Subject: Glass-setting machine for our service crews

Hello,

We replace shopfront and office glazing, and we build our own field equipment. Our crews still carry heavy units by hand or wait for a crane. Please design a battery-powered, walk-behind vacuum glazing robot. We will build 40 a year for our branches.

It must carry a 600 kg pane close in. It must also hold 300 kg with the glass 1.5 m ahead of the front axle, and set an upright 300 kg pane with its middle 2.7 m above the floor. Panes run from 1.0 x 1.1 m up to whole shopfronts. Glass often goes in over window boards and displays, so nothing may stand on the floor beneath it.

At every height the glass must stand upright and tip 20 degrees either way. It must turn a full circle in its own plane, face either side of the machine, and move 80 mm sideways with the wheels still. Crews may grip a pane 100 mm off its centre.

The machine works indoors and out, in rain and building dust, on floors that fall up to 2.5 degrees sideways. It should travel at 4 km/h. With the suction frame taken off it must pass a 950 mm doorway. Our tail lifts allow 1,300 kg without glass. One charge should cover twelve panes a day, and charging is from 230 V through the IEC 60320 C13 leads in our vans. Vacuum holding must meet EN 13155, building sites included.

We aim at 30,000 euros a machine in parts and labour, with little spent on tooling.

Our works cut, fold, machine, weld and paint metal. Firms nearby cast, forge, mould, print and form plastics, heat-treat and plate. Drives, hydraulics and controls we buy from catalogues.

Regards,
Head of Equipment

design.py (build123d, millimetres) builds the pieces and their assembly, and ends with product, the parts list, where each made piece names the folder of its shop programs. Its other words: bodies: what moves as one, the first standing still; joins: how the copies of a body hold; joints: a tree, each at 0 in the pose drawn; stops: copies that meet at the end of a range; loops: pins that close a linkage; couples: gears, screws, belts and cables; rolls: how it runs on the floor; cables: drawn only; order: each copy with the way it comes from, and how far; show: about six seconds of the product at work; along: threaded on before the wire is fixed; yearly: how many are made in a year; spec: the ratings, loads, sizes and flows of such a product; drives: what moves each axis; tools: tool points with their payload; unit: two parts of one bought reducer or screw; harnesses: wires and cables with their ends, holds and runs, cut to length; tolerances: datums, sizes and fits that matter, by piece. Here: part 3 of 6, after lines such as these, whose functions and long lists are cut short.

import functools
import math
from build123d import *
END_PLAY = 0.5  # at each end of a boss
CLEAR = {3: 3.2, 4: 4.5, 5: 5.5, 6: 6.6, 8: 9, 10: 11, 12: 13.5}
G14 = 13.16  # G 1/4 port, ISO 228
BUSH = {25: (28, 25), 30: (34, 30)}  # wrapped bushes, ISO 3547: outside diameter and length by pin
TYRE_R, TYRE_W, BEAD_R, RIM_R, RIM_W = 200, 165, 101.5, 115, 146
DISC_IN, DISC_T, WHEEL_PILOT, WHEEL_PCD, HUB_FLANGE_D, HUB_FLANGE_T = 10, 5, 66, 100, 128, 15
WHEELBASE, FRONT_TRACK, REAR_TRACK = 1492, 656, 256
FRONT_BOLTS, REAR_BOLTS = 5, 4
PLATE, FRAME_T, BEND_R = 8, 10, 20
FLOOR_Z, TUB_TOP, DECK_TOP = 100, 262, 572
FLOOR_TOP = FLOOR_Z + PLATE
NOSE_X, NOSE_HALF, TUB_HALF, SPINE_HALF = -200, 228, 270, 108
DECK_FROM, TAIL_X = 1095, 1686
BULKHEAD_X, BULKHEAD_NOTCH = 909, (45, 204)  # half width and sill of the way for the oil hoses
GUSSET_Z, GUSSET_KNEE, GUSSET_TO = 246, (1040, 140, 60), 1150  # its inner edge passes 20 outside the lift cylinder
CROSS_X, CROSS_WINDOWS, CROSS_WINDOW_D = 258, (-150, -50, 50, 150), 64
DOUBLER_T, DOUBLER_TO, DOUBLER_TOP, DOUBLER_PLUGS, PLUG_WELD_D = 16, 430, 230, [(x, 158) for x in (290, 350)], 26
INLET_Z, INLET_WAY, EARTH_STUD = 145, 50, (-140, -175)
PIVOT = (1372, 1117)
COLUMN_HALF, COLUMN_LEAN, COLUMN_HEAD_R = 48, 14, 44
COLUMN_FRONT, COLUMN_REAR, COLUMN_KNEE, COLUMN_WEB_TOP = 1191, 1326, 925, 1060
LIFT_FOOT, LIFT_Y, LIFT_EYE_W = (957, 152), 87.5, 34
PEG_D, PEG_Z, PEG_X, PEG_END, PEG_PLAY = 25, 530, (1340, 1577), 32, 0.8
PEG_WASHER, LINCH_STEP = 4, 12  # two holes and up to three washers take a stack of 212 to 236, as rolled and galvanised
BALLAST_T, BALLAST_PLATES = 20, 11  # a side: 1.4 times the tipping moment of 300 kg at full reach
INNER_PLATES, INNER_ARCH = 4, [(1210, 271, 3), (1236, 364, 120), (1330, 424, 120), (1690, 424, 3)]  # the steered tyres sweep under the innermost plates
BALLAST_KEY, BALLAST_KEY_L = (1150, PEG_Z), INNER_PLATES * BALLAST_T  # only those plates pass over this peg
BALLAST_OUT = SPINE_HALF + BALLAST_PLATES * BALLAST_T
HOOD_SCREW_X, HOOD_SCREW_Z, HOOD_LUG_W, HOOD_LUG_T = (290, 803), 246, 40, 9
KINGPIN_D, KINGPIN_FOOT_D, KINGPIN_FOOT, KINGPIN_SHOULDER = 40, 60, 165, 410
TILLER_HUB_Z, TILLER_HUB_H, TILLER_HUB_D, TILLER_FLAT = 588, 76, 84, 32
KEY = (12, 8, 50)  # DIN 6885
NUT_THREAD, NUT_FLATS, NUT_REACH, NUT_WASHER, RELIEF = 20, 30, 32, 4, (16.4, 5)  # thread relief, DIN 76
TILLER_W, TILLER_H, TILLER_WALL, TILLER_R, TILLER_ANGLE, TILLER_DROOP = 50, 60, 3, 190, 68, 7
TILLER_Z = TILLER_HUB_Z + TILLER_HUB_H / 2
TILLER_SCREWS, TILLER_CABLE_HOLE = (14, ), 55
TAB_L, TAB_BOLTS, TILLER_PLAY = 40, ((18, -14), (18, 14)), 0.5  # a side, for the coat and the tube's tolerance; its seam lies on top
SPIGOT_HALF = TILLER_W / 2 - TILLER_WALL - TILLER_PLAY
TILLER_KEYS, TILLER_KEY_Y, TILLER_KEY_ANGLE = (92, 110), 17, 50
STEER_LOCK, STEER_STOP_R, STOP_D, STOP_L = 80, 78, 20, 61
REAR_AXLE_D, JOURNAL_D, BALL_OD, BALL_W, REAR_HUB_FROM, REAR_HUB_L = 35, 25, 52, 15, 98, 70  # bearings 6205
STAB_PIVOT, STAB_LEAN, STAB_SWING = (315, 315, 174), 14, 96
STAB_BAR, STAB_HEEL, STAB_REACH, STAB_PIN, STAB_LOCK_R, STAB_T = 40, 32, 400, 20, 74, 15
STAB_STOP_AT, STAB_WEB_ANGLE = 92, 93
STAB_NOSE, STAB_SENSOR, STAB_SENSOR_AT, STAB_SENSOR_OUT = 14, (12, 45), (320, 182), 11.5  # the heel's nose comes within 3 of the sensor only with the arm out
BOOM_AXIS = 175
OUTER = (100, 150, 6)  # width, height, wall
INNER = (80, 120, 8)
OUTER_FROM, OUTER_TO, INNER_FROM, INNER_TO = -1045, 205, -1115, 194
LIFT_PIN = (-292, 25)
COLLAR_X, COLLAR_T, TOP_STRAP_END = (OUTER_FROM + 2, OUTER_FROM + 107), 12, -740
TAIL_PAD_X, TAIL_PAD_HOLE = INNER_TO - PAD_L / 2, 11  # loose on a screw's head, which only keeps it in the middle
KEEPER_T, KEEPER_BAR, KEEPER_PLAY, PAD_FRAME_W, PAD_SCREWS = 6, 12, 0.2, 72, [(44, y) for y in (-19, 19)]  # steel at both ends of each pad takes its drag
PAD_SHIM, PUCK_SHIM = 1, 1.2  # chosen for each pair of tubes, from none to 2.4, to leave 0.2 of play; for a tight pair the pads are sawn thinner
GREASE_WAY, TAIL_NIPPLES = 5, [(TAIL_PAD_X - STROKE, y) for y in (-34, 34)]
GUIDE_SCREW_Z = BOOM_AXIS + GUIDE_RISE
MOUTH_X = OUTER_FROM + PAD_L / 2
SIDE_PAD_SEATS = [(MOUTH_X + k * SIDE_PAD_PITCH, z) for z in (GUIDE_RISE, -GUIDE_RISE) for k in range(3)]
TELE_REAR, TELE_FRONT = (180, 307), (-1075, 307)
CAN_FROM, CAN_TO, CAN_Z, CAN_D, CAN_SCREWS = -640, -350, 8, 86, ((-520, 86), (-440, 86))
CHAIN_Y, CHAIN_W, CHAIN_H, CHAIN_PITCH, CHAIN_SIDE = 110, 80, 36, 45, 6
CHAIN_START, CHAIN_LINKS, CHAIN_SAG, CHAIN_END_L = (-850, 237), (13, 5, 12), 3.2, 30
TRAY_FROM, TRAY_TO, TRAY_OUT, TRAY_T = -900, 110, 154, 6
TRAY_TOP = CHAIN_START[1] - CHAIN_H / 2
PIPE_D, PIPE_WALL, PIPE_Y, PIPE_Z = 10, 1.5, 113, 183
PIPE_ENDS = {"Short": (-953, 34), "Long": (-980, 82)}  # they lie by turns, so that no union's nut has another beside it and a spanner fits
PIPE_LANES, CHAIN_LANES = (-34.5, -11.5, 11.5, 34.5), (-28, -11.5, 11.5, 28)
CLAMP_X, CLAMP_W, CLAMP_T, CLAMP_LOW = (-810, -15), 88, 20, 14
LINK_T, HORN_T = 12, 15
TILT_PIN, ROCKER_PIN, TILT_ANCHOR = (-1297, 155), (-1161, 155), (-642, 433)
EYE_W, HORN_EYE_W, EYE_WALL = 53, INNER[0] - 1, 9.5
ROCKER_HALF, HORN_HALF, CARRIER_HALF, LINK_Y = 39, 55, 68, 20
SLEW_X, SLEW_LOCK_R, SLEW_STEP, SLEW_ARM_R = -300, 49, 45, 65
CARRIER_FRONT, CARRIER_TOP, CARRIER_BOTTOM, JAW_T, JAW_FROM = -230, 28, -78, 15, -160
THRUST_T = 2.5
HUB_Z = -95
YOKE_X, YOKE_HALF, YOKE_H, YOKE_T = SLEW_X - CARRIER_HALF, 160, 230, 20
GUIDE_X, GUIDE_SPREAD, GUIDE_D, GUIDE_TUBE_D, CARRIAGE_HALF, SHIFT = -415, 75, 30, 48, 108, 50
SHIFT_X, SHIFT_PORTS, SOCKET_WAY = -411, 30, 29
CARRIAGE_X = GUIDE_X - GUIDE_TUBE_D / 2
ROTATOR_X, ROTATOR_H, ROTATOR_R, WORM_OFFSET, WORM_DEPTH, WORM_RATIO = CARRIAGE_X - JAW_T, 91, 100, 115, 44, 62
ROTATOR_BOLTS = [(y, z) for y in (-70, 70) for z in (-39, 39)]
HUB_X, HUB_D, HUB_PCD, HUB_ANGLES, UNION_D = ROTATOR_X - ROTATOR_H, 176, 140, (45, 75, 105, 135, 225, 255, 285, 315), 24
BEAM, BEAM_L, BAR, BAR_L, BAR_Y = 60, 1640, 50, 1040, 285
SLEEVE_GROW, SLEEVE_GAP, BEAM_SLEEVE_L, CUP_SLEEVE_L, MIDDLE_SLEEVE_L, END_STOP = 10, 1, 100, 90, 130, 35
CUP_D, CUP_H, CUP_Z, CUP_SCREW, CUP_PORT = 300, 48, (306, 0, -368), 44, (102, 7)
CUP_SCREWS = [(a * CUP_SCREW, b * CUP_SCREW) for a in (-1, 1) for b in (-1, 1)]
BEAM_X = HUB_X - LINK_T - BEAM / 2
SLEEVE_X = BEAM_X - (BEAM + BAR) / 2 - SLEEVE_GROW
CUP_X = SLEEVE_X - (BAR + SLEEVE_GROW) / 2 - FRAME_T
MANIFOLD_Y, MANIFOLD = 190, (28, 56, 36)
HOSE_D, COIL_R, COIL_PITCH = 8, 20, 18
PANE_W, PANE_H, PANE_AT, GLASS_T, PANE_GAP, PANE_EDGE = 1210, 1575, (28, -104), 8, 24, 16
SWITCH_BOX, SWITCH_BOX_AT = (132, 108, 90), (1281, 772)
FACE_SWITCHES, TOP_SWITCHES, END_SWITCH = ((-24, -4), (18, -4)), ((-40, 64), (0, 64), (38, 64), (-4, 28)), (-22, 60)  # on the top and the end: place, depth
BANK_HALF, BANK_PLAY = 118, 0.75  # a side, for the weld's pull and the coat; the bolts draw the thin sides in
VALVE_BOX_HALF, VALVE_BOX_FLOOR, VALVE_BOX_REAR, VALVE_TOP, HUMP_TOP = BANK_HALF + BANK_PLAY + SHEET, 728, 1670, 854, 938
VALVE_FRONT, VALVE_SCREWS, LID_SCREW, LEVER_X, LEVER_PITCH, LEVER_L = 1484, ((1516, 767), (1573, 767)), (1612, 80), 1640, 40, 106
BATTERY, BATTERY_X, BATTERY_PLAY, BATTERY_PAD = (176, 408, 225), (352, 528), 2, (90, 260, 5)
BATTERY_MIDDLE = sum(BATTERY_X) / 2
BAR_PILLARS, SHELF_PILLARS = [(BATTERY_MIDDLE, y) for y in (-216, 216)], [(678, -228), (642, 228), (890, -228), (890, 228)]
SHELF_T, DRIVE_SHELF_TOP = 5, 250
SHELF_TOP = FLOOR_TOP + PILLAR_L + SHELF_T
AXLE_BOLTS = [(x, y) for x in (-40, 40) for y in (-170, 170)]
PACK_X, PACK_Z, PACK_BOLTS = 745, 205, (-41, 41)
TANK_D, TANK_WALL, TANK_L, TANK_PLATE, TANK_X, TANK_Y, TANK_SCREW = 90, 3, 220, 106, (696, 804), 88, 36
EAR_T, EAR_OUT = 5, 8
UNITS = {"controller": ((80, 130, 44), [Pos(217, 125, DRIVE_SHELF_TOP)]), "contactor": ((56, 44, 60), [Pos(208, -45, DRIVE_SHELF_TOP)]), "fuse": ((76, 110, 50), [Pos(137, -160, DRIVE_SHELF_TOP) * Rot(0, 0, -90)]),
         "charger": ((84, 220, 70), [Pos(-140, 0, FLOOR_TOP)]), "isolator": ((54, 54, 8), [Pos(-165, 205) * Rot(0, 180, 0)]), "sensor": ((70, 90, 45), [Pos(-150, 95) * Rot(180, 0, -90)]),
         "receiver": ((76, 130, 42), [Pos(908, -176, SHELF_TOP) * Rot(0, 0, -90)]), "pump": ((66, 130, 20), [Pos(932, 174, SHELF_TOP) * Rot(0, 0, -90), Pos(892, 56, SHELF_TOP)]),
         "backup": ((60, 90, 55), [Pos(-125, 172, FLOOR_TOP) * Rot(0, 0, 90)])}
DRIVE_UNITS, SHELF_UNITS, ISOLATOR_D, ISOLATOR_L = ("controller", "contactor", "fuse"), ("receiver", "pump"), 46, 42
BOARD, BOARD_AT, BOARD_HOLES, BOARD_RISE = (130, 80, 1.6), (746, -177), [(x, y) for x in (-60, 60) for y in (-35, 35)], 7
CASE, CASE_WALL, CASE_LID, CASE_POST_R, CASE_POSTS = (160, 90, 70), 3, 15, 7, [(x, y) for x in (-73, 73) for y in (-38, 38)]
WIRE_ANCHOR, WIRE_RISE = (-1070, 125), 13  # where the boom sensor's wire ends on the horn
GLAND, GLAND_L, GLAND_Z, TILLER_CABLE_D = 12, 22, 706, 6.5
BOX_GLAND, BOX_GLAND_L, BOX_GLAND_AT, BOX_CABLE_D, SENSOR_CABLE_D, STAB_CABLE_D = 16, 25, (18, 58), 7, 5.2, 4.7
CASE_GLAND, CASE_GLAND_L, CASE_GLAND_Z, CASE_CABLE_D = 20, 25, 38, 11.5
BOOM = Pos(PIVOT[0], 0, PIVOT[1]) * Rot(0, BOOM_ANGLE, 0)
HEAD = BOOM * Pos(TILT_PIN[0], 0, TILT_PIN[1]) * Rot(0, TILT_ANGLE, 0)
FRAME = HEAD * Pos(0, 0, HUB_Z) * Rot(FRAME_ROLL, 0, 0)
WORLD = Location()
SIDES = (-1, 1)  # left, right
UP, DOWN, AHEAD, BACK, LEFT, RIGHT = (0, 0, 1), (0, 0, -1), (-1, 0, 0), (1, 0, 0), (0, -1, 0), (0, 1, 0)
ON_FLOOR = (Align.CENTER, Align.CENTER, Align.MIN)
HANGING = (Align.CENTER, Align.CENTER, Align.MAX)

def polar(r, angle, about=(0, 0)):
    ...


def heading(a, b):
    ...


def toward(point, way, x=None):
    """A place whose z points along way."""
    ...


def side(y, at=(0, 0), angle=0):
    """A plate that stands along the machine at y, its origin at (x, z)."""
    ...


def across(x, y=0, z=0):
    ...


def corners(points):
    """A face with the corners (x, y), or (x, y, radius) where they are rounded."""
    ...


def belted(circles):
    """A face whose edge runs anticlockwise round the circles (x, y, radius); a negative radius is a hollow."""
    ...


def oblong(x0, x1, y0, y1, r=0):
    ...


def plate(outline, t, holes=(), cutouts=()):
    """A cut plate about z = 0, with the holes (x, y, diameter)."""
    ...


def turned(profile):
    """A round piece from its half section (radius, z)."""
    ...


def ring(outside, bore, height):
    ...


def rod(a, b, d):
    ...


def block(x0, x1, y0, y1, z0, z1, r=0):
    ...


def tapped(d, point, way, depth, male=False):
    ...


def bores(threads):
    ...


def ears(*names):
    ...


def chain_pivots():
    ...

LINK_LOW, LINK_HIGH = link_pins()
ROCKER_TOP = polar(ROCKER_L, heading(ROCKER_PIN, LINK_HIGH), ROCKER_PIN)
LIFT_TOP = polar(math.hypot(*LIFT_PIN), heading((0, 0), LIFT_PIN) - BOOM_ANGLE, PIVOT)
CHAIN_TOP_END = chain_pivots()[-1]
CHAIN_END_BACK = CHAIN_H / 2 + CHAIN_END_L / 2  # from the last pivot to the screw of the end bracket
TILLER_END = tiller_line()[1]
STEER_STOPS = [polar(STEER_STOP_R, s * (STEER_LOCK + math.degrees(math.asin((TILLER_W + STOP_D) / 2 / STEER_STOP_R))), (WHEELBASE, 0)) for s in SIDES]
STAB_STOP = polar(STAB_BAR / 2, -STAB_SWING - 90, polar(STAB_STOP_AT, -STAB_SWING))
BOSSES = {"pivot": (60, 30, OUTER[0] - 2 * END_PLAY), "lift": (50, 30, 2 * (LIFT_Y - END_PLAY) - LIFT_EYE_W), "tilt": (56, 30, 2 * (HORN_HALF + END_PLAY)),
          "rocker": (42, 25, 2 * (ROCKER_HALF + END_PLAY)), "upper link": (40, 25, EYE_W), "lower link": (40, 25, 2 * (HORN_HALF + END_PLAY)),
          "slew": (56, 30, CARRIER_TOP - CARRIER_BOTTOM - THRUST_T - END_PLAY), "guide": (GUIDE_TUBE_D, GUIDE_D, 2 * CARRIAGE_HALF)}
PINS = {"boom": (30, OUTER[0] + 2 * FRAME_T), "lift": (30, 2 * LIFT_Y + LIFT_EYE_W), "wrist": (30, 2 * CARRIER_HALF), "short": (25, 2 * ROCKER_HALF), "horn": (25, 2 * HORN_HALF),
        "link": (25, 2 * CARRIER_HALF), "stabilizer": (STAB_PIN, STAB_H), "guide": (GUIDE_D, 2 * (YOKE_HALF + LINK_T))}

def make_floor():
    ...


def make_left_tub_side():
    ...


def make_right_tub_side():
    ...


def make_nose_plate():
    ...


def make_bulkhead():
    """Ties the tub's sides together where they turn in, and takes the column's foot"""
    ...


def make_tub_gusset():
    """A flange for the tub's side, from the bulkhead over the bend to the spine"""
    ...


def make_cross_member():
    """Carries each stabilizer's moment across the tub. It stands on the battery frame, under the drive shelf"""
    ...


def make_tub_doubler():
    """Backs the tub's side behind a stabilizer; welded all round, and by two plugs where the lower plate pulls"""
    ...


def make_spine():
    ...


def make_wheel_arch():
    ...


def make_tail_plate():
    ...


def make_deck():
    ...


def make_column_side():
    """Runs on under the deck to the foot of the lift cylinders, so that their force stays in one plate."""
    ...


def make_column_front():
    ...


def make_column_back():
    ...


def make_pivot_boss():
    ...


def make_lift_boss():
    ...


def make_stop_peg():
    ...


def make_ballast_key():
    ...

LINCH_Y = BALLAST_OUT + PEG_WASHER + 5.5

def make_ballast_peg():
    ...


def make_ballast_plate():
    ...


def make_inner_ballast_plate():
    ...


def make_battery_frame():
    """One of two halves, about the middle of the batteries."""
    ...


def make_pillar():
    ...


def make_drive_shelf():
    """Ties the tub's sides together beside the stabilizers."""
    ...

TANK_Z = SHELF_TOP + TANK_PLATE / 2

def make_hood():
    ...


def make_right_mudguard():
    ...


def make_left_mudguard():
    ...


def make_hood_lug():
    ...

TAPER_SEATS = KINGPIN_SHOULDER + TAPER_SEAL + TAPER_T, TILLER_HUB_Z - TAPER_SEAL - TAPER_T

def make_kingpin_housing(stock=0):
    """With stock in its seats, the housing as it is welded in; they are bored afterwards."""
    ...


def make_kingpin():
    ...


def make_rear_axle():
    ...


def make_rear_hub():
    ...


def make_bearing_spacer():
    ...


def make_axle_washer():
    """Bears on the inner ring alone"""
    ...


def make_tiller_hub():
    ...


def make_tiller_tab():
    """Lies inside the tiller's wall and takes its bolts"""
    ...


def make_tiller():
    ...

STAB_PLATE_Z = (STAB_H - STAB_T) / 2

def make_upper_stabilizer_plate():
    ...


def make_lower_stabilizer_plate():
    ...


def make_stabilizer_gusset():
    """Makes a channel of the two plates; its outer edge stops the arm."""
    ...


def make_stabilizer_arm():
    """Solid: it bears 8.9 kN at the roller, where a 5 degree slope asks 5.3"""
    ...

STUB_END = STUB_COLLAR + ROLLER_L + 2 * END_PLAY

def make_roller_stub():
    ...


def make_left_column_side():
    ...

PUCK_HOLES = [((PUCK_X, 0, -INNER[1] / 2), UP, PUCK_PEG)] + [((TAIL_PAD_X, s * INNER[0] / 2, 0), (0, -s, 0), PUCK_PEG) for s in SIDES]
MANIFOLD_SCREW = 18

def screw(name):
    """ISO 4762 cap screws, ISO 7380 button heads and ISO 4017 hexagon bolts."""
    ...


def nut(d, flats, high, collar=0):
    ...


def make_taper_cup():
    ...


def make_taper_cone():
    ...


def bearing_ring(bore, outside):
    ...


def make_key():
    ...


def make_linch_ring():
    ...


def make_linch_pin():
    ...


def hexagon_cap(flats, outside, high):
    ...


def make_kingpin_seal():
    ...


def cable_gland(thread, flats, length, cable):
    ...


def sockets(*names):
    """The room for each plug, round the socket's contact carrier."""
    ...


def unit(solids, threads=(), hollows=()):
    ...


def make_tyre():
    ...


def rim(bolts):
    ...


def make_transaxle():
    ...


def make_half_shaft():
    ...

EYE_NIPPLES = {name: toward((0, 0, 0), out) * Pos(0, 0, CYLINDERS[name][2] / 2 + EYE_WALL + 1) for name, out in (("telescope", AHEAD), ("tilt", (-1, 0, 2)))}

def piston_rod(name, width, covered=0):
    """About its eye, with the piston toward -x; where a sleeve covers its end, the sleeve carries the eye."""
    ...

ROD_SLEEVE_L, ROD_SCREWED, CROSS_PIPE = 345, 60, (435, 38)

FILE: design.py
SHIFT_TIP = LINK_T + 8 - CARRIAGE_HALF
SHIFT_THREADS = [tapped(12, (0, YOKE_HALF, 0), LEFT, 18)] + [tapped(G14, (0, YOKE_HALF, s * SHIFT_PORTS), LEFT, 10) for s in SIDES], [tapped(12, (0, SHIFT_TIP, 0), RIGHT, 18)]


def make_shift_barrel():
    return unit([block(-20, 20, YOKE_HALF - 25, YOKE_HALF, -44, 44), rod((0, -30, 0), (0, YOKE_HALF - 5, 0), 39)], SHIFT_THREADS[0],
                [rod((0, 55 - SHIFT, 0), (0, 81 + SHIFT, 0), 32), rod((0, -30, 0), (0, 30, 0), 20.1)])


def make_shift_rod():
    return unit([rod((0, 55, 0), (0, 81, 0), 31.9), rod((0, SHIFT_TIP, 0), (0, 60, 0), 20)], SHIFT_THREADS[1])


WORM_X, WORM_HALF, UNION_X = ROTATOR_X - WORM_DEPTH, 105, BEAM_X - (BEAM + MANIFOLD[0]) / 2
ROTATOR_THREADS = [tapped(12, (ROTATOR_X, *p), AHEAD, 20) for p in ROTATOR_BOLTS]
HUB_THREADS = [tapped(12, (HUB_X, *polar(HUB_PCD / 2, a)), BACK, 17) for a in HUB_ANGLES]


def on_worm(y0, y1, d):
    return rod((WORM_X, y0, WORM_OFFSET), (WORM_X, y1, WORM_OFFSET), d)


def on_hub(x0, x1, d):
    return rod((x0, 0, 0), (x1, 0, 0), d)


def make_rotator_housing():
    solids = [on_hub(ROTATOR_X, HUB_X + 20, 2 * ROTATOR_R), on_worm(-WORM_HALF, WORM_HALF, 80), on_worm(WORM_HALF - 5, WORM_HALF + 14, 60), block(WORM_X - 24, WORM_X + 36, -96, 96, -ROTATOR_R - 6, WORM_OFFSET, 6)]
    return unit(solids, ROTATOR_THREADS, [on_hub(WORM_X + 18, WORM_X - 18, 178.2), on_hub(WORM_X, HUB_X, 140.1), on_worm(-WORM_HALF, WORM_HALF - 10, 50.1)])


def make_rotator_ring():
    return unit([on_hub(WORM_X + 17.9, WORM_X - 17.9, 178), on_hub(WORM_X, HUB_X + 5, 140), on_hub(HUB_X + 19.5, HUB_X, HUB_D - 6), on_hub(HUB_X + 5, UNION_X - 12, UNION_D)], HUB_THREADS)


def make_rotator_worm():
    return unit([on_worm(0.1 - WORM_HALF, WORM_HALF - 10.1, 50), on_worm(-WORM_HALF - 100, 0, 25)])


def make_rotator_motor():
    solids = [on_worm(-WORM_HALF, -WORM_HALF - 14, 86), on_worm(-WORM_HALF - 5, -240, 72), on_worm(-205, -265, 82), block(WORM_X - 22, WORM_X + 22, -190, -125, WORM_OFFSET, WORM_OFFSET + 48, 3)]
    return unit(solids, hollows=[on_worm(-WORM_HALF - 100.5, 0, 25.1)])


CUP_THREADS = [tapped(8, (*p, 0), UP, 18) for p in CUP_SCREWS]


def make_cup_back():
    x, z = CUP_PORT
    disc = turned([(0, 0), (71, 0), (75, 16), (CUP_D / 2 - 16, 22, 6), (CUP_D / 2 - 12, 32), (0, 32)])
    return unit([disc, block(x - 26, x, -7, 7, z - 7, 24, 2)], CUP_THREADS, [rod((x - 20, 0, z), (x, 0, z), HOSE_D), rod((x - 17, 0, z), (x - 17, 0, 32), 5)])


def make_suction_cup():
    r = CUP_D / 2
    with BuildPart() as part:
        add(turned([(0, 32), (r - 12, 32), (r - 12, 27), (r - 5, 27, 3), (r, CUP_H), (r - 4, CUP_H), (r - 24, CUP_H - 8), (0, CUP_H - 8)]))
        with Locations((CUP_PORT[0] - 17, 0)):
            Cylinder(2.5, CUP_H, align=ON_FLOOR, mode=Mode.SUBTRACT)
    return part.part


def make_manifold():
    deep, long, high = (v / 2 for v in MANIFOLD)
    ways = [rod((0, 0, -high), (0, 0, high), HOSE_D), rod((-deep, 0, 0), (-5, 0, 0), HOSE_D), rod((-deep, 0, 0), (0, 0, 0), 5), rod((0, -long, 0), (0, 0, 0), 6)]
    return unit([block(-deep, deep, -long, long, -high, high)], hollows=ways + [rod((-deep, k * MANIFOLD_SCREW, 10 * k), (deep, k * MANIFOLD_SCREW, 10 * k), CLEAR[4]) for k in SIDES])


def in_arcs(curve, step):
    """Pairs of tangent arcs that follow a curve."""
    count, arcs = round(curve.length / step), []
    stops = [(curve @ (k / count), curve % (k / count)) for k in range(count + 1)]
    for (a, u), (b, v) in zip(stops, stops[1:]):
        along, span = (b - a).dot(u + v), (b - a).length ** 2
        joint = (a + b + (u - v) * (span / (along + math.sqrt(along ** 2 + 2 * (1 - u.dot(v)) * span)))) / 2
        arcs += [Edge.make_tangent_arc(a, u, joint), Edge.make_tangent_arc(b, -v, joint)]
    return arcs


def coiled_hose(s, z):
    """From the manifold on side s to the cup at height z: the outer cups of its own bar, or the middle cup of the other."""
    port_x, port_y = CUP_X - CUP_PORT[1], BAR_Y - CUP_PORT[0]
    if z:
        k = math.copysign(1, z)
        start, out, end, into = Vector(UNION_X, s * MANIFOLD_Y, k * MANIFOLD[2] / 2), Vector(0, 0, k), Vector(port_x, s * port_y, z), Vector(0, s, 0)
        a, b, first = Vector(UNION_X + COIL_R, s * MANIFOLD_Y, k * 62), Vector(UNION_X + COIL_R, s * MANIFOLD_Y, z - k * 60), Vector(AHEAD)
        lead, tail = [], [Vector(port_x + 35, s * (port_y - 42), z - k * 24)]
    else:
        start, out, end, into = Vector(UNION_X - MANIFOLD[0] / 2, s * MANIFOLD_Y, 0), Vector(AHEAD), Vector(port_x, -s * port_y, 0), Vector(0, -s, 0)
        a, b, first = Vector(port_x + 14, s * 125, -s * 56), Vector(port_x + 14, -s * 105, -s * 56), Vector(0, 0, s)
        lead, tail = [Vector(port_x + 26, s * (MANIFOLD_Y - 24), -s * 22)], []
    turns, axis = round((b - a).length / COIL_PITCH), Axis((0, 0, 0), b - a)
    coil = [a + (b - a) * (k / (6 * turns)) + first.rotate(axis, 60 * k) * COIL_R for k in range(6 * turns + 1)]
    course = Spline(start + out * 6, *lead, *coil, *tail, end - into * 8, tangents=(out, into), tangent_scalars=(1, 1))
    with BuildPart() as part:
        with BuildLine():
            Line(start - out * 8, start + out * 6)
            add(in_arcs(course, 3 * COIL_R))
            Line(end - into * 8, end + into * 12)
        with BuildSketch(Plane(origin=start - out * 8, z_dir=out)):
            Circle(HOSE_D / 2)
        sweep(clean=False)
    return part.part


def make_glass():
    return plate(oblong(-PANE_W / 2, PANE_W / 2, -PANE_H / 2, PANE_H / 2), GLASS_T)


def make_pane_edge():
    w, h = PANE_W / 2, PANE_H / 2
    with BuildPart() as part:
        add(plate(oblong(-w - 3, w + 3, -h - 3, h + 3), PANE_GAP + 2 * GLASS_T, cutouts=[oblong(-w - 1.5, w + 1.5, -h - 1.5, h + 1.5)]))
        add(plate(oblong(-w - 3, w + 3, -h - 3, h + 3), PANE_GAP, cutouts=[oblong(PANE_EDGE - w, w - PANE_EDGE, PANE_EDGE - h, h - PANE_EDGE)]))
    return part.part


CHAIN_FOOT = toward((CHAIN_START[0] - CHAIN_END_BACK, TRAY_TOP, 0), RIGHT, BACK)


def make_energy_chain():
    """With its fixed end bracket."""
    pivots, h = chain_pivots(), CHAIN_H / 2
    links = [Pos(*a) * Rot(0, 0, heading(a, b)) * Pos(CHAIN_PITCH / 2, 0) for a, b in zip(pivots, pivots[1:])]
    with BuildPart() as part:
        with BuildSketch(Plane.XY.offset(-CHAIN_W / 2), Plane.XY.offset(CHAIN_W / 2 - CHAIN_SIDE)):
            with Locations(*links):
                add(belted([(-CHAIN_PITCH / 2, 0, h), (CHAIN_PITCH / 2, 0, h - 3)]))
            with Locations(pivots[-1]):
                Circle(h)
            with Locations(*pivots):
                Circle(6, mode=Mode.SUBTRACT)
        extrude(amount=CHAIN_SIDE)
        with Locations(*[link * Pos(0, s * (h - 4)) for link in links for s in SIDES]):
            Box(16, 3, CHAIN_W - CHAIN_SIDE)
        with Locations(*[(CHAIN_START[0] - h, CHAIN_START[1], s * (CHAIN_W - CHAIN_SIDE) / 2) for s in SIDES]):
            Box(h, h, CHAIN_SIDE)
        with Locations(CHAIN_FOOT):
            add(make_chain_end())
    return part.part


def make_chain_pivots():
    with BuildPart() as part:
        with Locations(*[(*p, s * (CHAIN_W - CHAIN_SIDE) / 2) for p in chain_pivots() for s in SIDES]):
            Cylinder(6, CHAIN_SIDE)
    return part.part


CHAIN_END_THREADS = [tapped(6, (0, 0, 0), UP, 17)]


def make_chain_end():
    x, y = CHAIN_END_L / 2, CHAIN_W / 2
    return unit([block(-x, x, -y, y, 0, CHAIN_H)], CHAIN_END_THREADS, [rod((-x, lane, CHAIN_H / 2), (x, lane, CHAIN_H / 2), HOSE_D) for lane in CHAIN_LANES])


CAN_THREADS = [tapped(8, (x, s * OUTER[0] / 2, z), (0, -s, 0), 24) for x, z in CAN_SCREWS for s in SIDES]

def make_document_tube():
    r, long = CAN_D / 2, CAN_TO - CAN_FROM
    tube = toward((CAN_FROM, 0, CAN_Z), BACK) * turned([(0, 0), (r + 5, 0, 10), (r + 5, 62), (r, 62), (r, 70), (r + 4, 70), (r + 4, 84), (r, 84), (r, long, 12), (0, long)])
    feet = [block(x - 14, x + 14, -half, half, low, z + 12) for x, z in CAN_SCREWS for half, low in ((OUTER[0] / 2, z - 12), (20, CAN_Z))]
    return unit([tube, *feet], CAN_THREADS, [rod((CAN_FROM + 6, 0, CAN_Z), (CAN_TO - 8, 0, CAN_Z), CAN_D - 8)])


TILLER_THREADS = [tapped(8, (-x, s * (SPIGOT_HALF + TILLER_PLAY), 0), (0, -s, 0), 20) for x in TILLER_SCREWS for s in SIDES]
GRIP_X, HEAD_END = 200, 238


def make_tiller_head():
    with BuildPart() as part:
        for x, w, h in ((0, 58, 68), (70, 84, 60), (150, 96, 62), (HEAD_END, 84, 62)):
            with BuildSketch(Plane.YZ.offset(x)):
                RectangleRounded(w, h, 16)
        loft()
        with BuildSketch(Plane.YZ):
            RectangleRounded(2 * SPIGOT_HALF, TILLER_H - 2 * (TILLER_WALL + TILLER_PLAY), 6)
        extrude(amount=-30)
        with BuildSketch(Plane.XZ):  # crush pads, on which the screws pull the tube tight
            with Locations(*[(-x, 0) for x in TILLER_SCREWS]):
                Circle(9)
        extrude(amount=SPIGOT_HALF + TILLER_PLAY, both=True)
        add(rod((170, 0, 0), (170, 0, -44), 18))  # speed knob
        for s in SIDES:
            with BuildLine() as handle:
                Spline((25, s * 12, -6), (70, s * 85, -18), (135, s * 148, -22), (190, s * 140, -10), (GRIP_X, s * 95, 0), tangents=((0.5, s, -0.1), (0, -s, 0)))
                Line((GRIP_X, s * 95, 0), (GRIP_X, s * 20, 0))
            with BuildSketch(Plane(origin=(25, s * 12, -6), z_dir=(0.5, s, -0.1))):
                Circle(14)
            sweep(path=handle.wire())
        add(bores(TILLER_THREADS), mode=Mode.SUBTRACT)
    return part.part


def make_throttle():
    return plate(belted([(0, -4, 24), (30, 16, 10), (-4, 22, 16), (-42, 22, 8)]), 30, [(0, 0, 28)])


def make_belly_button():
    return unit([block(0, 32, -46, 46, -34, 36, 12)])


def make_tiller_key():
    return unit([block(-14, 14, -5, 5, 0, 7, 3)])


def panel_part(head):
    """A unit for a 22 mm panel hole, with the given half section in front of the panel."""
    return turned([(0, -36), (10, -36), (10, -14), (11, -14), (11, 0), *head])


VALVE_THREADS = [tapped(8, (x, s * BANK_HALF, z), (0, -s, 0), 18) for x, z in VALVE_SCREWS for s in SIDES] + [tapped(6, (LID_SCREW[0], s * LID_SCREW[1], VALVE_TOP), DOWN, 14) for s in SIDES]
VALVE_THREADS += [tapped(8, (LEVER_X, k * LEVER_PITCH, VALVE_TOP), DOWN, 16) for k in range(-2, 3)]


def make_valve_bank():
    low, rear = VALVE_BOX_FLOOR + 10, VALVE_BOX_REAR - 6
    slices = [block(VALVE_FRONT + 20, rear, (k - 0.48) * LEVER_PITCH, (k + 0.48) * LEVER_PITCH, low, VALVE_TOP) for k in range(-2, 3)]
    return unit(slices + [block(VALVE_FRONT, VALVE_FRONT + 30, -100, 100, low + 2, VALVE_TOP), block(1500, 1590, -BANK_HALF, BANK_HALF, low + 8, low + 50)], VALVE_THREADS, sockets("bank", "levers"))


def make_valve_lever():
    return turned([(0, -12), (4, -12), (4, 0), (14, 0), (12, 16), (4, 30), (4, 54), (7, 58), (9, LEVER_L, 6), (0, LEVER_L)])


POSTS, POST_RISE = ((-50, -175), (50, -175)), 17


def make_battery():
    w, long, high = BATTERY
    return unit([block(-w / 2, w / 2, -long / 2, long / 2, 0, high, 3)] + [rod((*p, high - 5), (*p, high + POST_RISE + more), d) for p in POSTS for d, more in ((18, 0), (8, 16))])


def make_battery_pad():
    with BuildPart() as part:
        Box(*BATTERY_PAD, align=HANGING)
    return part.part


PACK_THREADS = [tapped(10, (PACK_X + x, 0, FLOOR_TOP), UP, 18) for x in PACK_BOLTS]
PACK_STUDS = [(PACK_X - 22, y, PACK_Z + 90) for y in (-155, -200)]


def make_power_pack():
    solids = [block(PACK_X - 65, PACK_X + 65, -35, 35, FLOOR_TOP, PACK_Z + 65), rod((PACK_X, 30, PACK_Z), (PACK_X, 250, PACK_Z), 186), rod((PACK_X, -30, PACK_Z), (PACK_X, -225, PACK_Z), 118)]
    solids += [block(PACK_X - 35, PACK_X + 35, -215, -140, PACK_Z, PACK_Z + 90, 3), rod((PACK_X, 232, PACK_Z), (PACK_X, 232, PACK_Z + 115), 32)]
    return unit(solids + [rod((x, y, z - 5), (x, y, z + 16), 8) for x, y, z in PACK_STUDS], PACK_THREADS, sockets("pack"))


def eared_unit(name, extras=(), plugs=()):
    w, long, high = UNITS[name][0]
    end = long / 2 + EAR_OUT
    return unit([block(-w / 2, w / 2, -long / 2, long / 2, 0, high, 2), block(-12, 12, -end - 7, end + 7, 0, EAR_T), *extras], hollows=[rod((0, s * end, 0), (0, s * end, EAR_T), CLEAR[5]) for s in SIDES] + sockets(*plugs))


# Studs. Controller: two for the motor, plus, minus. Contactor: in, out. Fuse box: the main fuse's in and out, and the blade fuses' bus.
STUDS = {"controller": (6, [(-28, -15), (-28, 15), (-5, -52), (28, -52)]), "contactor": (8, [(-15, 0), (15, 0)]), "fuse": (8, [(22, 40), (22, -40), (-22, 40)])}
ISOLATOR_STUDS = [(s * 13, 0, -ISOLATOR_L) for s in SIDES]


def studded_unit(name, *plugs):
    high, (d, points) = UNITS[name][0][2], STUDS[name]
    return eared_unit(name, [rod((*p, high - 5), (*p, high + 16), d) for p in points], (name, *plugs))


def make_isolator():
    """Goes into the nose from outside."""
    knob = [rod((0, 0, -ISOLATOR_L), (0, 0, 0), ISOLATOR_D), rod((0, 0, 0), (0, 0, 18), 36), block(-20, 20, -5, 5, 12, 32, 3)]
    return eared_unit("isolator", knob + [rod((x, y, z - 16), (x, y, z), 8) for x, y, z in ISOLATOR_STUDS])


WIRE_OUTLET = (WIRE_ANCHOR[1] - UNITS["sensor"][1][0].position.Y, -57, HORN_HALF + WIRE_RISE - OUTER[0] / 2 - FRAME_T)


def make_boom_sensor():
    x, _, z = WIRE_OUTLET
    return eared_unit("sensor", [rod((x, 0, z), WIRE_OUTLET, 8)], ("sensor", ))


CHARGER_EARTH = (0, -85, UNITS["charger"][0][2])


def make_charger():
    """Its mains inlet, IEC 60320 C14, faces the hole in the nose."""
    x, z = -UNITS["charger"][0][0] / 2, INLET_Z - FLOOR_TOP
    with BuildPart() as part:
        add(eared_unit("charger", [block(x - 5, x + 2, -15, 15, z - 11, z + 11), Pos(CHARGER_EARTH) * rod((0, 0, -2), (0, 0, 14), 5)], ("charger", )))
        extrude(Plane(across(x - 5, 0, z)) * corners([(-12, -8.2), (12, -8.2), (12, 3.2), (7, 8.2), (-7, 8.2), (-12, 3.2)]), amount=17, mode=Mode.SUBTRACT)
        add([block(x + 12 - long, x + 13, y - 1, y + 1, z + up - 2, z + up + 2) for y, up, long in ((-7, -2, 12), (0, 2, 15), (7, -2, 12))])
    return part.part


CASE_RIM, BOARD_SEAT = CASE[2] - CASE_LID, CASE_WALL + BOARD_RISE
CASE_THREADS = [tapped(3, (*p, BOARD_SEAT), DOWN, BOARD_RISE) for p in BOARD_HOLES] + [tapped(5, (*p, 0), UP, 8) for p in CASE_POSTS] + [tapped(4, (*p, CASE_RIM), DOWN, 12) for p in CASE_POSTS]
CASE_ENTRY = toward((-CASE[0] / 2, 0, CASE_GLAND_Z), AHEAD, RIGHT)


def case_half(high):
    """The screws' posts stand outside the seal, which lies in the lid's rim and is left off"""
    with BuildPart() as part:
        with BuildSketch():
            RectangleRounded(*CASE[:2], CASE_POST_R)
        extrude(amount=high)
        with BuildSketch(Plane.XY.offset(CASE_WALL)):
            Rectangle(CASE[0] - 2 * CASE_WALL, CASE[1] - 2 * CASE_WALL)
            with Locations(*CASE_POSTS):
                RectangleRounded(2 * CASE_POST_R, 2 * CASE_POST_R, 2, mode=Mode.SUBTRACT)
        extrude(amount=high, mode=Mode.SUBTRACT)
    return part.part


def make_board_case():
    return unit([case_half(CASE_RIM), *[rod((*p, CASE_WALL), (*p, BOARD_SEAT), 7) for p in BOARD_HOLES]], CASE_THREADS, [CASE_ENTRY * rod((0, 0, 0), (0, 0, -CASE_WALL), CASE_GLAND + 0.3)])


def make_case_lid():
    return unit([case_half(CASE_LID)], hollows=[rod((*p, 0), (*p, CASE_LID), CLEAR[4]) for p in CASE_POSTS])


def make_vacuum_pump():
    return eared_unit("pump", [rod((0, -20, 45), (0, 62, 45), 60), block(-32, 32, -64, -15, 10, 95, 6)])


def make_vacuum_valve():
    return unit([rod((0, 0, -9), (0, 0, 5), G14), rod((0, 0, 0), (0, 0, 12), 22), block(-30, 30, -25, 25, 10, 60, 2), rod((0, 0, 55), (0, 0, 95), 34)], hollows=sockets("valve"))


# Places

def wheel_at(x, track, s):
    return toward((x, s * track / 2, TYRE_R), (0, s, 0), BACK)


def aimed(frame, a, b, y=0, at=None):
    """A cylinder from the pin a toward the pin b, with its ports up or ahead."""
    way = heading(a, b)
    return frame * Pos((at or a)[0], y, (at or a)[1]) * Rot(0, -way, 0) * Rot(180 * (abs(way) > 90), 0, 0)


def in_tub(s, x, z, along=BACK):
    """The plate that lines the tub's side s at that place, and the place on it."""
    doubled = x < DOUBLER_TO and z < DOUBLER_TOP
    return f"Tub doubler-{1 + (s > 0)}" if doubled else f"{HANDS[s > 0].capitalize()} tub side-1", toward((x, s * (TUB_HALF - PLATE - DOUBLER_T * doubled), z), (0, -s, 0), along)


def both_ends(place, length):
    return [place * Pos(0, 0, length / 2), place * Rot(180, 0, 0) * Pos(0, 0, length / 2)]


FRONT_WHEELS = [wheel_at(0, FRONT_TRACK, s) for s in SIDES]
REAR_WHEELS = [wheel_at(WHEELBASE, REAR_TRACK, s) for s in SIDES]
REAR_HUBS = [wheel_at(WHEELBASE, 2 * REAR_HUB_FROM, s) for s in SIDES]
LINCH_PINS = [Pos(x, s * LINCH_Y, PEG_Z + PEG_D / 2) * Rot(0, 0, 90 - 90 * s) for x in PEG_X for s in SIDES]
KINGPIN = Pos(WHEELBASE, 0, 0)
KINGPIN_NUT = KINGPIN * Pos(0, 0, TILLER_HUB_Z + TILLER_HUB_H + NUT_WASHER)
TILLER_ROOT = side(0, (WHEELBASE + TILLER_FLAT, TILLER_Z))
TAPERS = [KINGPIN * Pos(0, 0, TAPER_SEATS[0]) * Rot(180, 0, 0), KINGPIN * Pos(0, 0, TAPER_SEATS[1])]
TILLER_HEAD = Pos(WHEELBASE + TILLER_FLAT + TILLER_END.X, 0, TILLER_Z + TILLER_END.Y) * Rot(0, TILLER_DROOP, 0)
STABS = [Pos(STAB_PIVOT[0], s * STAB_PIVOT[1], STAB_PIVOT[2]) * Rot(-s * STAB_LEAN, 0, 0) for s in SIDES]
STAB_FLIPS = [Location(), Rot(180, 0, 0)]
STAB_ARMS = [place * Rot(0, 0, s * STAB_SWING) for s, place in zip(SIDES, STABS)]
STUBS = [place * across(STAB_REACH) for place in STAB_ARMS]
STAB_SENSORS = [toward((STAB_SENSOR_AT[0], s * TUB_HALF, STAB_SENSOR_AT[1]), (0, -s, 0), BACK) for s in SIDES]
CASE_AT = Pos(*BOARD_AT, SHELF_TOP)
SWITCH_FACE = side(-COLUMN_HALF - SWITCH_BOX[2], SWITCH_BOX_AT, -COLUMN_LEAN)
SWITCHES = dict(zip(("Emergency stop button", "Grip button", "Battery gauge", "Vacuum lamp", "Key switch", "Release button", "Second release button"),
                    [*[SWITCH_FACE * toward((x, SWITCH_BOX[1] / 2, -depth), RIGHT, BACK) for x, depth in TOP_SWITCHES], *[SWITCH_FACE * Pos(*p) for p in FACE_SWITCHES],
                     SWITCH_FACE * toward((-SWITCH_BOX[0] / 2, END_SWITCH[0], -END_SWITCH[1]), AHEAD, RIGHT)]))
SWITCH_GLAND = SWITCH_FACE * toward((BOX_GLAND_AT[0], -SWITCH_BOX[1] / 2, -BOX_GLAND_AT[1]), LEFT, BACK)
UNIT_FRAMES = {name: WORLD for name in UNITS} | {"isolator": across(NOSE_X), "sensor": BOOM * side(OUTER[0] / 2 + FRAME_T)}
UNIT_AT = {name: UNIT_FRAMES[name] * places[0] for name, (_, places) in UNITS.items()}
UNIT_EARS = [(name, UNIT_FRAMES[name] * ear) for name in UNITS for ear in ears(name)]
TUBES = BOOM * Pos(0, 0, BOOM_AXIS)
HUB = HEAD * Pos(0, 0, HUB_Z)
LIFT_AXIS, TELE_AXIS, TILT_AXIS = aimed(WORLD, LIFT_FOOT, LIFT_TOP), aimed(BOOM, TELE_REAR, TELE_FRONT), aimed(BOOM, TILT_ANCHOR, ROCKER_TOP)
SLEW_MIDDLE = (CARRIER_TOP + CARRIER_BOTTOM) / 2
BOSS_PLACES = {"pivot": [side(0, PIVOT)], "lift": [side(0, LIFT_FOOT), BOOM * side(0, LIFT_PIN)], "tilt": [BOOM * side(0, TILT_PIN)],
               "slew": [HEAD * Pos(SLEW_X, 0, SLEW_MIDDLE + (THRUST_T - END_PLAY) / 2)], "guide": [HUB * side(0, (GUIDE_X, s * GUIDE_SPREAD)) for s in SIDES],
               "rocker": [BOOM * side(0, ROCKER_PIN)], "upper link": [BOOM * side(0, LINK_HIGH)], "lower link": [BOOM * side(0, LINK_LOW)]}
PIN_PLACES = {"boom": BOSS_PLACES["pivot"], "lift": BOSS_PLACES["lift"], "wrist": [*BOSS_PLACES["tilt"], HEAD * Pos(SLEW_X, 0, SLEW_MIDDLE)],
              "short": [BOOM * side(0, p) for p in (TELE_REAR, LINK_HIGH, ROCKER_TOP)], "horn": [BOOM * side(0, p) for p in (TELE_FRONT, ROCKER_PIN, TILT_ANCHOR)],
              "link": BOSS_PLACES["lower link"], "guide": BOSS_PLACES["guide"], "stabilizer": STABS}
CAPS = [end for name, places in PIN_PLACES.items() for place in places for end in both_ends(place, PINS[name][1])] + [place * Pos(0, 0, STUB_END) for place in STUBS]
SCREWED_CAPS, BOLTED_CAPS = CAPS[:-3 * len(STABS)], CAPS[-3 * len(STABS):]
BUSHES = {d: [end * Pos(0, 0, -BUSH[d][1]) for name, places in BOSS_PLACES.items() if BOSSES[name][1] == d for place in places for end in both_ends(place, BOSSES[name][2])] for d in BUSH}
EYE_BUSHES = {name: [end * Pos(0, 0, -BUSH[25][1]) for p, wide in zip(pins, (EYE_W, HORN_EYE_W)) for end in both_ends(BOOM * side(0, p), wide)]
              for name, pins in (("telescope", (TELE_REAR, TELE_FRONT)), ("tilt", (ROCKER_TOP, TILT_ANCHOR)))}
NIPPLES = [TUBES * toward((MOUTH_X, 0, -OUTER[1] / 2 - COLLAR_T), DOWN), *[TUBES * Pos(*p, OUTER[1] / 2 + COLLAR_T) for p in TAIL_NIPPLES], TELE_AXIS * EYE_NIPPLES["telescope"],
           aimed(BOOM, TILT_ANCHOR, ROCKER_TOP, 0, ROCKER_TOP) * EYE_NIPPLES["tilt"]]
PADS, TAIL_PAD = [TUBES * toward((MOUTH_X, 0, s * (OUTER[1] / 2 - OUTER[2])), (0, 0, -s), BACK) for s in SIDES], TUBES * Pos(TAIL_PAD_X, 0, INNER[1] / 2)
SIDE_PADS = [TUBES * toward((x, s * OUTER[0] / 2, z), (0, s, 0)) for s in SIDES for x, z in SIDE_PAD_SEATS[1:]]
PAD_WASHERS = [TUBES * toward((MOUTH_X + x, y, s * (OUTER[1] / 2 + COLLAR_T)), (0, 0, s)) for s in SIDES for x, y in PAD_SCREWS]
PUCKS = [TUBES * toward(point, into) * Pos(0, 0, -PUCK_SHIM) for point, into, _ in PUCK_HOLES]
GUIDES = [BOOM * toward((MOUTH_X, s * OUTER[0] / 2, GUIDE_SCREW_Z), (0, s, 0)) for s in SIDES]
PIPES = [(kind, BOOM * Pos(0, s * PIPE_Y + lane, PIPE_Z)) for s in SIDES for kind, lane in zip((2 * [*PIPE_ENDS])[::s], PIPE_LANES)]
PIPE_FRONTS, PIPE_REARS = ([place * Pos(PIPE_ENDS[kind][k], 0, 0) for kind, place in PIPES] for k in (0, 1))
FIXED_ENDS, MOVING_ENDS = ([BOOM * Pos(x - CHAIN_END_BACK, s * CHAIN_Y, z - CHAIN_H / 2) for s in SIDES] for x, z in (CHAIN_START, CHAIN_TOP_END))
PIPE_CLAMPS = [BOOM * across(x, s * PIPE_Y, PIPE_Z) for s in SIDES for x in CLAMP_X]
CUPS = [(s, z) for s in SIDES for z in CUP_Z]
CUP_PLACES = [FRAME * toward((CUP_X, s * BAR_Y, z), AHEAD, (0, -s, 0)) for s, z in CUPS]
BEAM_SLEEVES = [FRAME * Pos(BEAM_X, s * BAR_Y, SLEEVE_GAP) * Rot(0, 0, s * 90) for s in SIDES]
CUP_SLEEVES = [FRAME * toward((SLEEVE_X, s * BAR_Y, z), BACK, DOWN) for s, z in CUPS if z]
WELD_NUTS = [place * Pos(0, 0, (BEAM + SLEEVE_GROW) / 2) for place in BEAM_SLEEVES] + [place * Pos(0, 0, (BAR + SLEEVE_GROW) / 2) for place in CUP_SLEEVES]
CUP_BARS = [FRAME * toward((SLEEVE_X - SLEEVE_GAP, s * BAR_Y, 0), BACK, UP) for s in SIDES]
END_STOPS = [FRAME * across(BEAM_X + BEAM / 2, s * (BEAM_L / 2 - END_STOP)) for s in SIDES] + [place * toward((k * (BAR_L / 2 - END_STOP), BAR / 2, 0), RIGHT) for place in CUP_BARS for k in SIDES]
MANIFOLDS = [FRAME * Pos(UNION_X, s * MANIFOLD_Y, 0) * Rot(90 - 90 * s, 0, 0) for s in SIDES]
PANE = FRAME * across(CUP_X - CUP_H - GLASS_T - PANE_GAP / 2, *PANE_AT)
VACUUM_VALVES = [side(TANK_Y - TANK_L / 2 - FRAME_T, (x, TANK_Z)) for x in TANK_X]
ELBOWS = [HUB * toward((SHIFT_X, YOKE_HALF, s * SHIFT_PORTS), RIGHT, (1, 0, -1)) for s in SIDES]
COLUMN_FACE = Pos(COLUMN_FRONT, 0, DECK_TOP) * Rot(0, COLUMN_LEAN, 0) * Pos(PLATE / 2, 0, 0)
HANDS, COLUMN_SIDES, CHEEKS, HORNS = ("left", "right"), ("Left column side-1", "Column side-1"), ("Boom cheek-1", "Right boom cheek-1"), ("Horn plate-1", "Right horn plate-1")
# Tie bridges: the copy that each is welded to, and its foot, with x along the hoses
BRIDGES = {name: ("Column front-1", COLUMN_FACE * toward((0, y, z), AHEAD, UP)) for name, y, z in (("column low", -8, 90), ("column high", -33, 330))}
BRIDGES |= {f"{name} boom": ("Outer boom-1", TUBES * toward((66, y, -OUTER[1] / 2), DOWN, BACK)) for name, y in (("left", -26), ("right", 3), ("vacuum", 32))}
BRIDGES |= {f"{name} bracket": (f"Chain bracket-{1 + (y > 0)}", BOOM * toward((x, y, CHAIN_TOP_END[1] - CHAIN_H / 2), UP, AHEAD)) for name, x, y in (("rotation", -975, -122), ("tilt", -955, -82), ("right", -975, CHAIN_Y))}
for k, (s, hand) in enumerate(zip(SIDES, HANDS)):
    BRIDGES |= {f"{hand} foot": (COLUMN_SIDES[k], toward((1150, s * (COLUMN_HALF - FRAME_T), 300), (0, -s, 0), (1, 0, 1))),
                f"{hand} window": (COLUMN_SIDES[k], toward((1305, s * (COLUMN_HALF - FRAME_T), 845), (0, -s, 0), (-2, 0, 1)))}
BRIDGES |= {"tiller": (COLUMN_SIDES[0], toward((1150, FRAME_T - COLUMN_HALF, 255), RIGHT, (2, 0, 3))), "lift": (COLUMN_SIDES[1], toward((1205, COLUMN_HALF - FRAME_T, 425), LEFT, (1, 0, 3))),
            "tail": ("Boom end-1", TUBES * toward((OUTER_TO + TRAY_T, LEVER_PITCH / 2, 45), BACK, UP)), "horn": (HORNS[1], BOOM * toward((-1105, HORN_HALF, 165), RIGHT, DOWN)),
            "carrier": ("Carrier side-1", HEAD * toward((-65, -CARRIER_HALF, 15), LEFT, (-2, 0, 1))), "carriage": ("Carriage plate-1", HUB * toward((CARRIAGE_X - JAW_T / 2, 60, -ROTATOR_R - 4), DOWN, RIGHT))}
BRIDGES |= {f"{name} {end}": in_tub(s, x, z) for name, s, z in (("pack", -1, 205), ("return", -1, 242), ("loom", 1, 242), ("tiller", 1, 205)) for end, x in (("front", 385), ("rear", 495))}
BRIDGES |= {"switches": (COLUMN_SIDES[0], toward((1245, -COLUMN_HALF, 625), LEFT, (1, 0, 1))), "cheek": (CHEEKS[1], BOOM * toward((-25, OUTER[0] / 2 + FRAME_T, 62), RIGHT, (1, 0, -2))),
            **{f"sensor {name}": (COLUMN_SIDES[1], toward((x, COLUMN_HALF, z), RIGHT, (1, 0, 3))) for name, x, z in (("low", 1245, 690), ("high", 1335, 985))}}
BRIDGES |= {"right lead": in_tub(1, 495, 150), **{f"{hand} frame": ("Battery frame-2", toward((624, s * 120, FLOOR_TOP + PLATE), UP, LEFT)) for s, hand in zip(SIDES, HANDS)},
            "left lead": in_tub(-1, 495, 150), "leads low": in_tub(-1, 740, 140), "leads high": in_tub(-1, 870, 230, UP)}
SCREWS = {"Pin screw": "ISO7380 M10x20", "Wheel bolt": "ISO4017 M12x20", "Axle bolt": "ISO4017 M12x25", "Pack bolt": "ISO4017 M10x20", "Shelf screw": "ISO4762 M6x16", "Unit screw": "ISO4762 M5x10",
          "Tank screw": "ISO4762 M5x10", "Board screw": "ISO4762 M3x8", "Hood screw": "ISO7380 M8x16", "Tiller screw": "ISO7380 M8x20", "Switch box screw": "ISO4762 M6x100",
          "Valve box bolt": "ISO4762 M8x12", "Valve bolt": "ISO4017 M8x16", "Lid screw": "ISO4762 M6x12", "Pad screw": "ISO7380 M8x25", "Tube screw": "ISO7380 M8x30", "Chain screw": "ISO4762 M6x20",
          "Clamp screw": "ISO4762 M6x50", "Rotator screw": "ISO4762 M12x30", "Shift bolt": "ISO4017 M12x25", "Hub bolt": "ISO4017 M12x25", "Cup screw": "ISO4762 M8x25",
          "Manifold screw": "ISO4762 M4x35", "Stop screw": "ISO4762 M8x16", "Tail pad screw": "ISO4762 M6x12", "Tiller bolt": "ISO4017 M10x16", "Stabilizer bolt": "ISO4017 M10x20",
          "Case screw": "ISO4762 M5x12", "Case lid screw": "ISO4762 M4x25"}
DRY_SCREWS = ("Wheel bolt", "Unit screw", "Board screw", "Hood screw", "Tiller screw", "Tube screw", "Chain screw", "Clamp screw", "Lid screw", "Case screw", "Case lid screw")  # all others come with a patch of thread lock

if __name__ == "__main__":
    for name in [name for name in dir() if name.startswith("make_")]:
        globals()[name] = functools.cache(globals()[name])
    screws = {name: screw(size) for name, size in SCREWS.items()}
    bushes = {d: ring(outside, d, length) for d, (outside, length) in BUSH.items()}
    front_rim, rear_rim, lock_nut = rim(FRONT_BOLTS), rim(REAR_BOLTS), nut(NUT_THREAD, NUT_FLATS, 18, 6)
    lift_rod = piston_rod("lift", LIFT_EYE_W, ROD_SLEEVE_L - ROD_SCREWED)
    gland = cable_gland(GLAND, 15, GLAND_L, TILLER_CABLE_D)
    button = [(14.5, 0), (14.5, 10), (11, 10), (11, 13, 2), (0, 13)]
    assembly = Compound(children=[
        Pos(0, 0, FLOOR_Z + PLATE / 2) * make_floor(),  # Floor-1
        WORLD * make_left_tub_side(),  # Left tub side-1
        WORLD * make_right_tub_side(),  # Right tub side-1
        across(NOSE_X + PLATE / 2) * make_nose_plate(),  # Nose plate-1
        across(BULKHEAD_X) * make_bulkhead(),  # Bulkhead-1
        *[Pos(0, 0, GUSSET_Z) * Rot(90 - 90 * s, 0, 0) * make_tub_gusset() for s in SIDES],  # Tub gusset
        across(CROSS_X) * make_cross_member(),  # Cross member-1
        *[side(s * (TUB_HALF - PLATE - DOUBLER_T / 2)) * make_tub_doubler() for s in SIDES],  # Tub doubler
        *[side(s * (SPINE_HALF - FRAME_T / 2)) * make_spine() for s in SIDES],  # Spine
        WORLD * make_wheel_arch(),  # Wheel arch-1
        across(TAIL_X - PLATE / 2) * make_tail_plate(),  # Tail plate-1
        Pos(0, 0, DECK_TOP - FRAME_T / 2) * make_deck(),  # Deck-1
        side(FRAME_T / 2 - COLUMN_HALF) * make_left_column_side(),  # Left column side-1
        side(COLUMN_HALF - FRAME_T / 2) * make_column_side(),  # Column side-1
        Pos(COLUMN_FRONT, 0, DECK_TOP) * Rot(0, COLUMN_LEAN, 0) * across(PLATE) * make_column_front(),  # Column front-1
        WORLD * make_column_back(),  # Column back-1
        BOSS_PLACES["pivot"][0] * make_pivot_boss(),  # Pivot boss-1
        *[place * make_lift_boss() for place in BOSS_PLACES["lift"]],  # Lift boss
        KINGPIN * make_kingpin_housing(),  # Kingpin housing-1
        *[Pos(*p, DECK_TOP - FRAME_T + STOP_L / 2) * make_stop_peg() for p in STEER_STOPS],  # Stop peg
        *[side(s * (SPINE_HALF - FRAME_T + BALLAST_KEY_L / 2), BALLAST_KEY) * make_ballast_key() for s in SIDES],  # Ballast key
        *[side(0, (x, PEG_Z)) * make_ballast_peg() for x in PEG_X],  # Ballast peg
        *[side(s * (SPINE_HALF + (k + 0.5) * BALLAST_T)) * make_inner_ballast_plate() for s in SIDES for k in range(INNER_PLATES)],  # Inner ballast plate
        *[side(s * (SPINE_HALF + (k + 0.5) * BALLAST_T)) * make_ballast_plate() for s in SIDES for k in range(INNER_PLATES, BALLAST_PLATES)],  # Ballast plate
        *[toward((x, s * BALLAST_OUT, PEG_Z), (0, s, 0)) * ring(44, 25.3, PEG_WASHER) for x in PEG_X for s in SIDES],  # Peg washer
        *[place * make_linch_pin() for place in LINCH_PINS],  # Linch pin
        *[place * make_linch_ring() for place in LINCH_PINS],  # Linch ring

        *[Pos(BATTERY_MIDDLE, 0, FLOOR_TOP + PLATE / 2) * Rot(0, 0, 90 - 90 * s) * make_battery_frame() for s in SIDES],  # Battery frame
        *[Pos(*p, FLOOR_TOP) * make_pillar() for p in BAR_PILLARS + SHELF_PILLARS],  # Pillar
        Pos(0, 0, DRIVE_SHELF_TOP - PLATE) * make_drive_shelf(),  # Drive shelf-1
        WORLD * make_hood(),  # Hood-1
        WORLD * make_left_mudguard(),  # Left mudguard-1
        WORLD * make_right_mudguard(),  # Right mudguard-1
        *[Pos(x, s * TUB_HALF, 0) * Rot(0, 0, 90 - 90 * s) * make_hood_lug() for s in SIDES for x in HOOD_SCREW_X],  # Hood lug
        *[toward((x, s * TUB_HALF, HOOD_SCREW_Z), (0, s, 0)) * screws["Hood screw"] for s in SIDES for x in HOOD_SCREW_X],  # Hood screw
        WORLD * make_transaxle(),  # Transaxle-1
        *[place * make_half_shaft() for place in FRONT_WHEELS],  # Half shaft
        *[toward((*p, FLOOR_Z), DOWN) * screws["Axle bolt"] for p in AXLE_BOLTS],  # Axle bolt
        *[place * make_tyre() for place in FRONT_WHEELS],  # Front tyre
        *[place * make_tyre() for place in REAR_WHEELS],  # Rear tyre
        *[place * front_rim for place in FRONT_WHEELS],  # Front rim
        *[place * rear_rim for place in REAR_WHEELS],  # Rear rim
        *[place * Pos(*polar(WHEEL_PCD / 2, 360 * k / FRONT_BOLTS), DISC_IN + DISC_T) * screws["Wheel bolt"] for place in FRONT_WHEELS for k in range(FRONT_BOLTS)],  # Wheel bolt
        *[place * Pos(*polar(WHEEL_PCD / 2, 360 * k / REAR_BOLTS), DISC_IN + DISC_T) * screws["Wheel bolt"] for place in REAR_WHEELS for k in range(REAR_BOLTS)],  # Wheel bolt
        KINGPIN * make_kingpin(),  # Kingpin-1
        side(0, (WHEELBASE, TYRE_R)) * make_rear_axle(),  # Rear axle-1
        *[place * make_taper_cup() for place in TAPERS],  # Kingpin bearing cup
        *[place * make_taper_cone() for place in TAPERS],  # Kingpin bearing cone
        *[place * make_kingpin_seal() for place in TAPERS],  # Kingpin seal
        *[place * make_rear_hub() for place in REAR_HUBS],  # Rear hub
        *[place * Pos(0, 0, z) * bearing_ring(33.7, BALL_OD) for place in REAR_HUBS for z in (0, REAR_HUB_L - BALL_W)],  # Wheel bearing outer ring
        *[place * Pos(0, 0, z) * bearing_ring(JOURNAL_D, 33.6) for place in REAR_HUBS for z in (0, REAR_HUB_L - BALL_W)],  # Wheel bearing inner ring
        *[place * Pos(0, 0, BALL_W) * make_bearing_spacer() for place in REAR_HUBS],  # Bearing spacer
        *[place * Pos(0, 0, REAR_HUB_L) * make_axle_washer() for place in REAR_HUBS],  # Axle washer
        *[place * Pos(0, 0, REAR_HUB_L + NUT_WASHER) * lock_nut for place in REAR_HUBS],  # Lock nut
        KINGPIN_NUT * lock_nut,  # Lock nut-3
        KINGPIN_NUT * hexagon_cap(NUT_FLATS, 48, 34),  # Nut cap-1
        KINGPIN * Pos(0, 0, TILLER_HUB_Z + TILLER_HUB_H) * ring(60, NUT_THREAD + 1, NUT_WASHER),  # Kingpin washer-1
        side(KEY[1] - 3 - KINGPIN_D / 2, (WHEELBASE, TILLER_Z)) * make_key(),  # Key-1
        KINGPIN * Pos(0, 0, TILLER_HUB_Z) * make_tiller_hub(),  # Tiller hub-1
        TILLER_ROOT * make_tiller(),  # Tiller-1
        *[TILLER_ROOT * Pos(0, 0, -s * (SPIGOT_HALF - FRAME_T / 2)) * make_tiller_tab() for s in SIDES],  # Tiller tab
        *[place * Pos(*p) * screws["Tiller bolt"] for place in both_ends(TILLER_ROOT, TILLER_W) for p in TAB_BOLTS],  # Tiller bolt
        TILLER_HEAD * make_tiller_head(),  # Tiller head-1
        *[TILLER_HEAD * side(s * 64, (GRIP_X, 0)) * make_throttle() for s in SIDES],  # Throttle
        TILLER_HEAD * Pos(HEAD_END, 0, 0) * make_belly_button(),  # Belly button-1
        *[TILLER_HEAD * Pos(x, s * TILLER_KEY_Y, 30.3) * Rot(0, 0, s * TILLER_KEY_ANGLE) * make_tiller_key() for s in SIDES for x in TILLER_KEYS],  # Tiller button
        *[TILLER_HEAD * toward((-x, s * TILLER_W / 2, 0), (0, s, 0)) * screws["Tiller screw"] for s in SIDES for x in TILLER_SCREWS],  # Tiller screw
        *[place * Pos(0, 0, STAB_PLATE_Z) * flip * make_upper_stabilizer_plate() for place, flip in zip(STABS, STAB_FLIPS)],  # Upper stabilizer plate
        *[place * Pos(0, 0, -STAB_PLATE_Z) * flip * make_lower_stabilizer_plate() for place, flip in zip(STABS, STAB_FLIPS)],  # Lower stabilizer plate
        *[place * Pos(STAB_STOP[0], -s * STAB_STOP[1]) * Rot(0, 0, -s * STAB_WEB_ANGLE) * side(-s * STAB_T / 2) * make_stabilizer_gusset() for s, place in zip(SIDES, STABS)],  # Stabilizer gusset
        *[place * make_stabilizer_arm() for place in STAB_ARMS],  # Stabilizer arm
        *[place * make_roller_stub() for place in STUBS],  # Roller stub
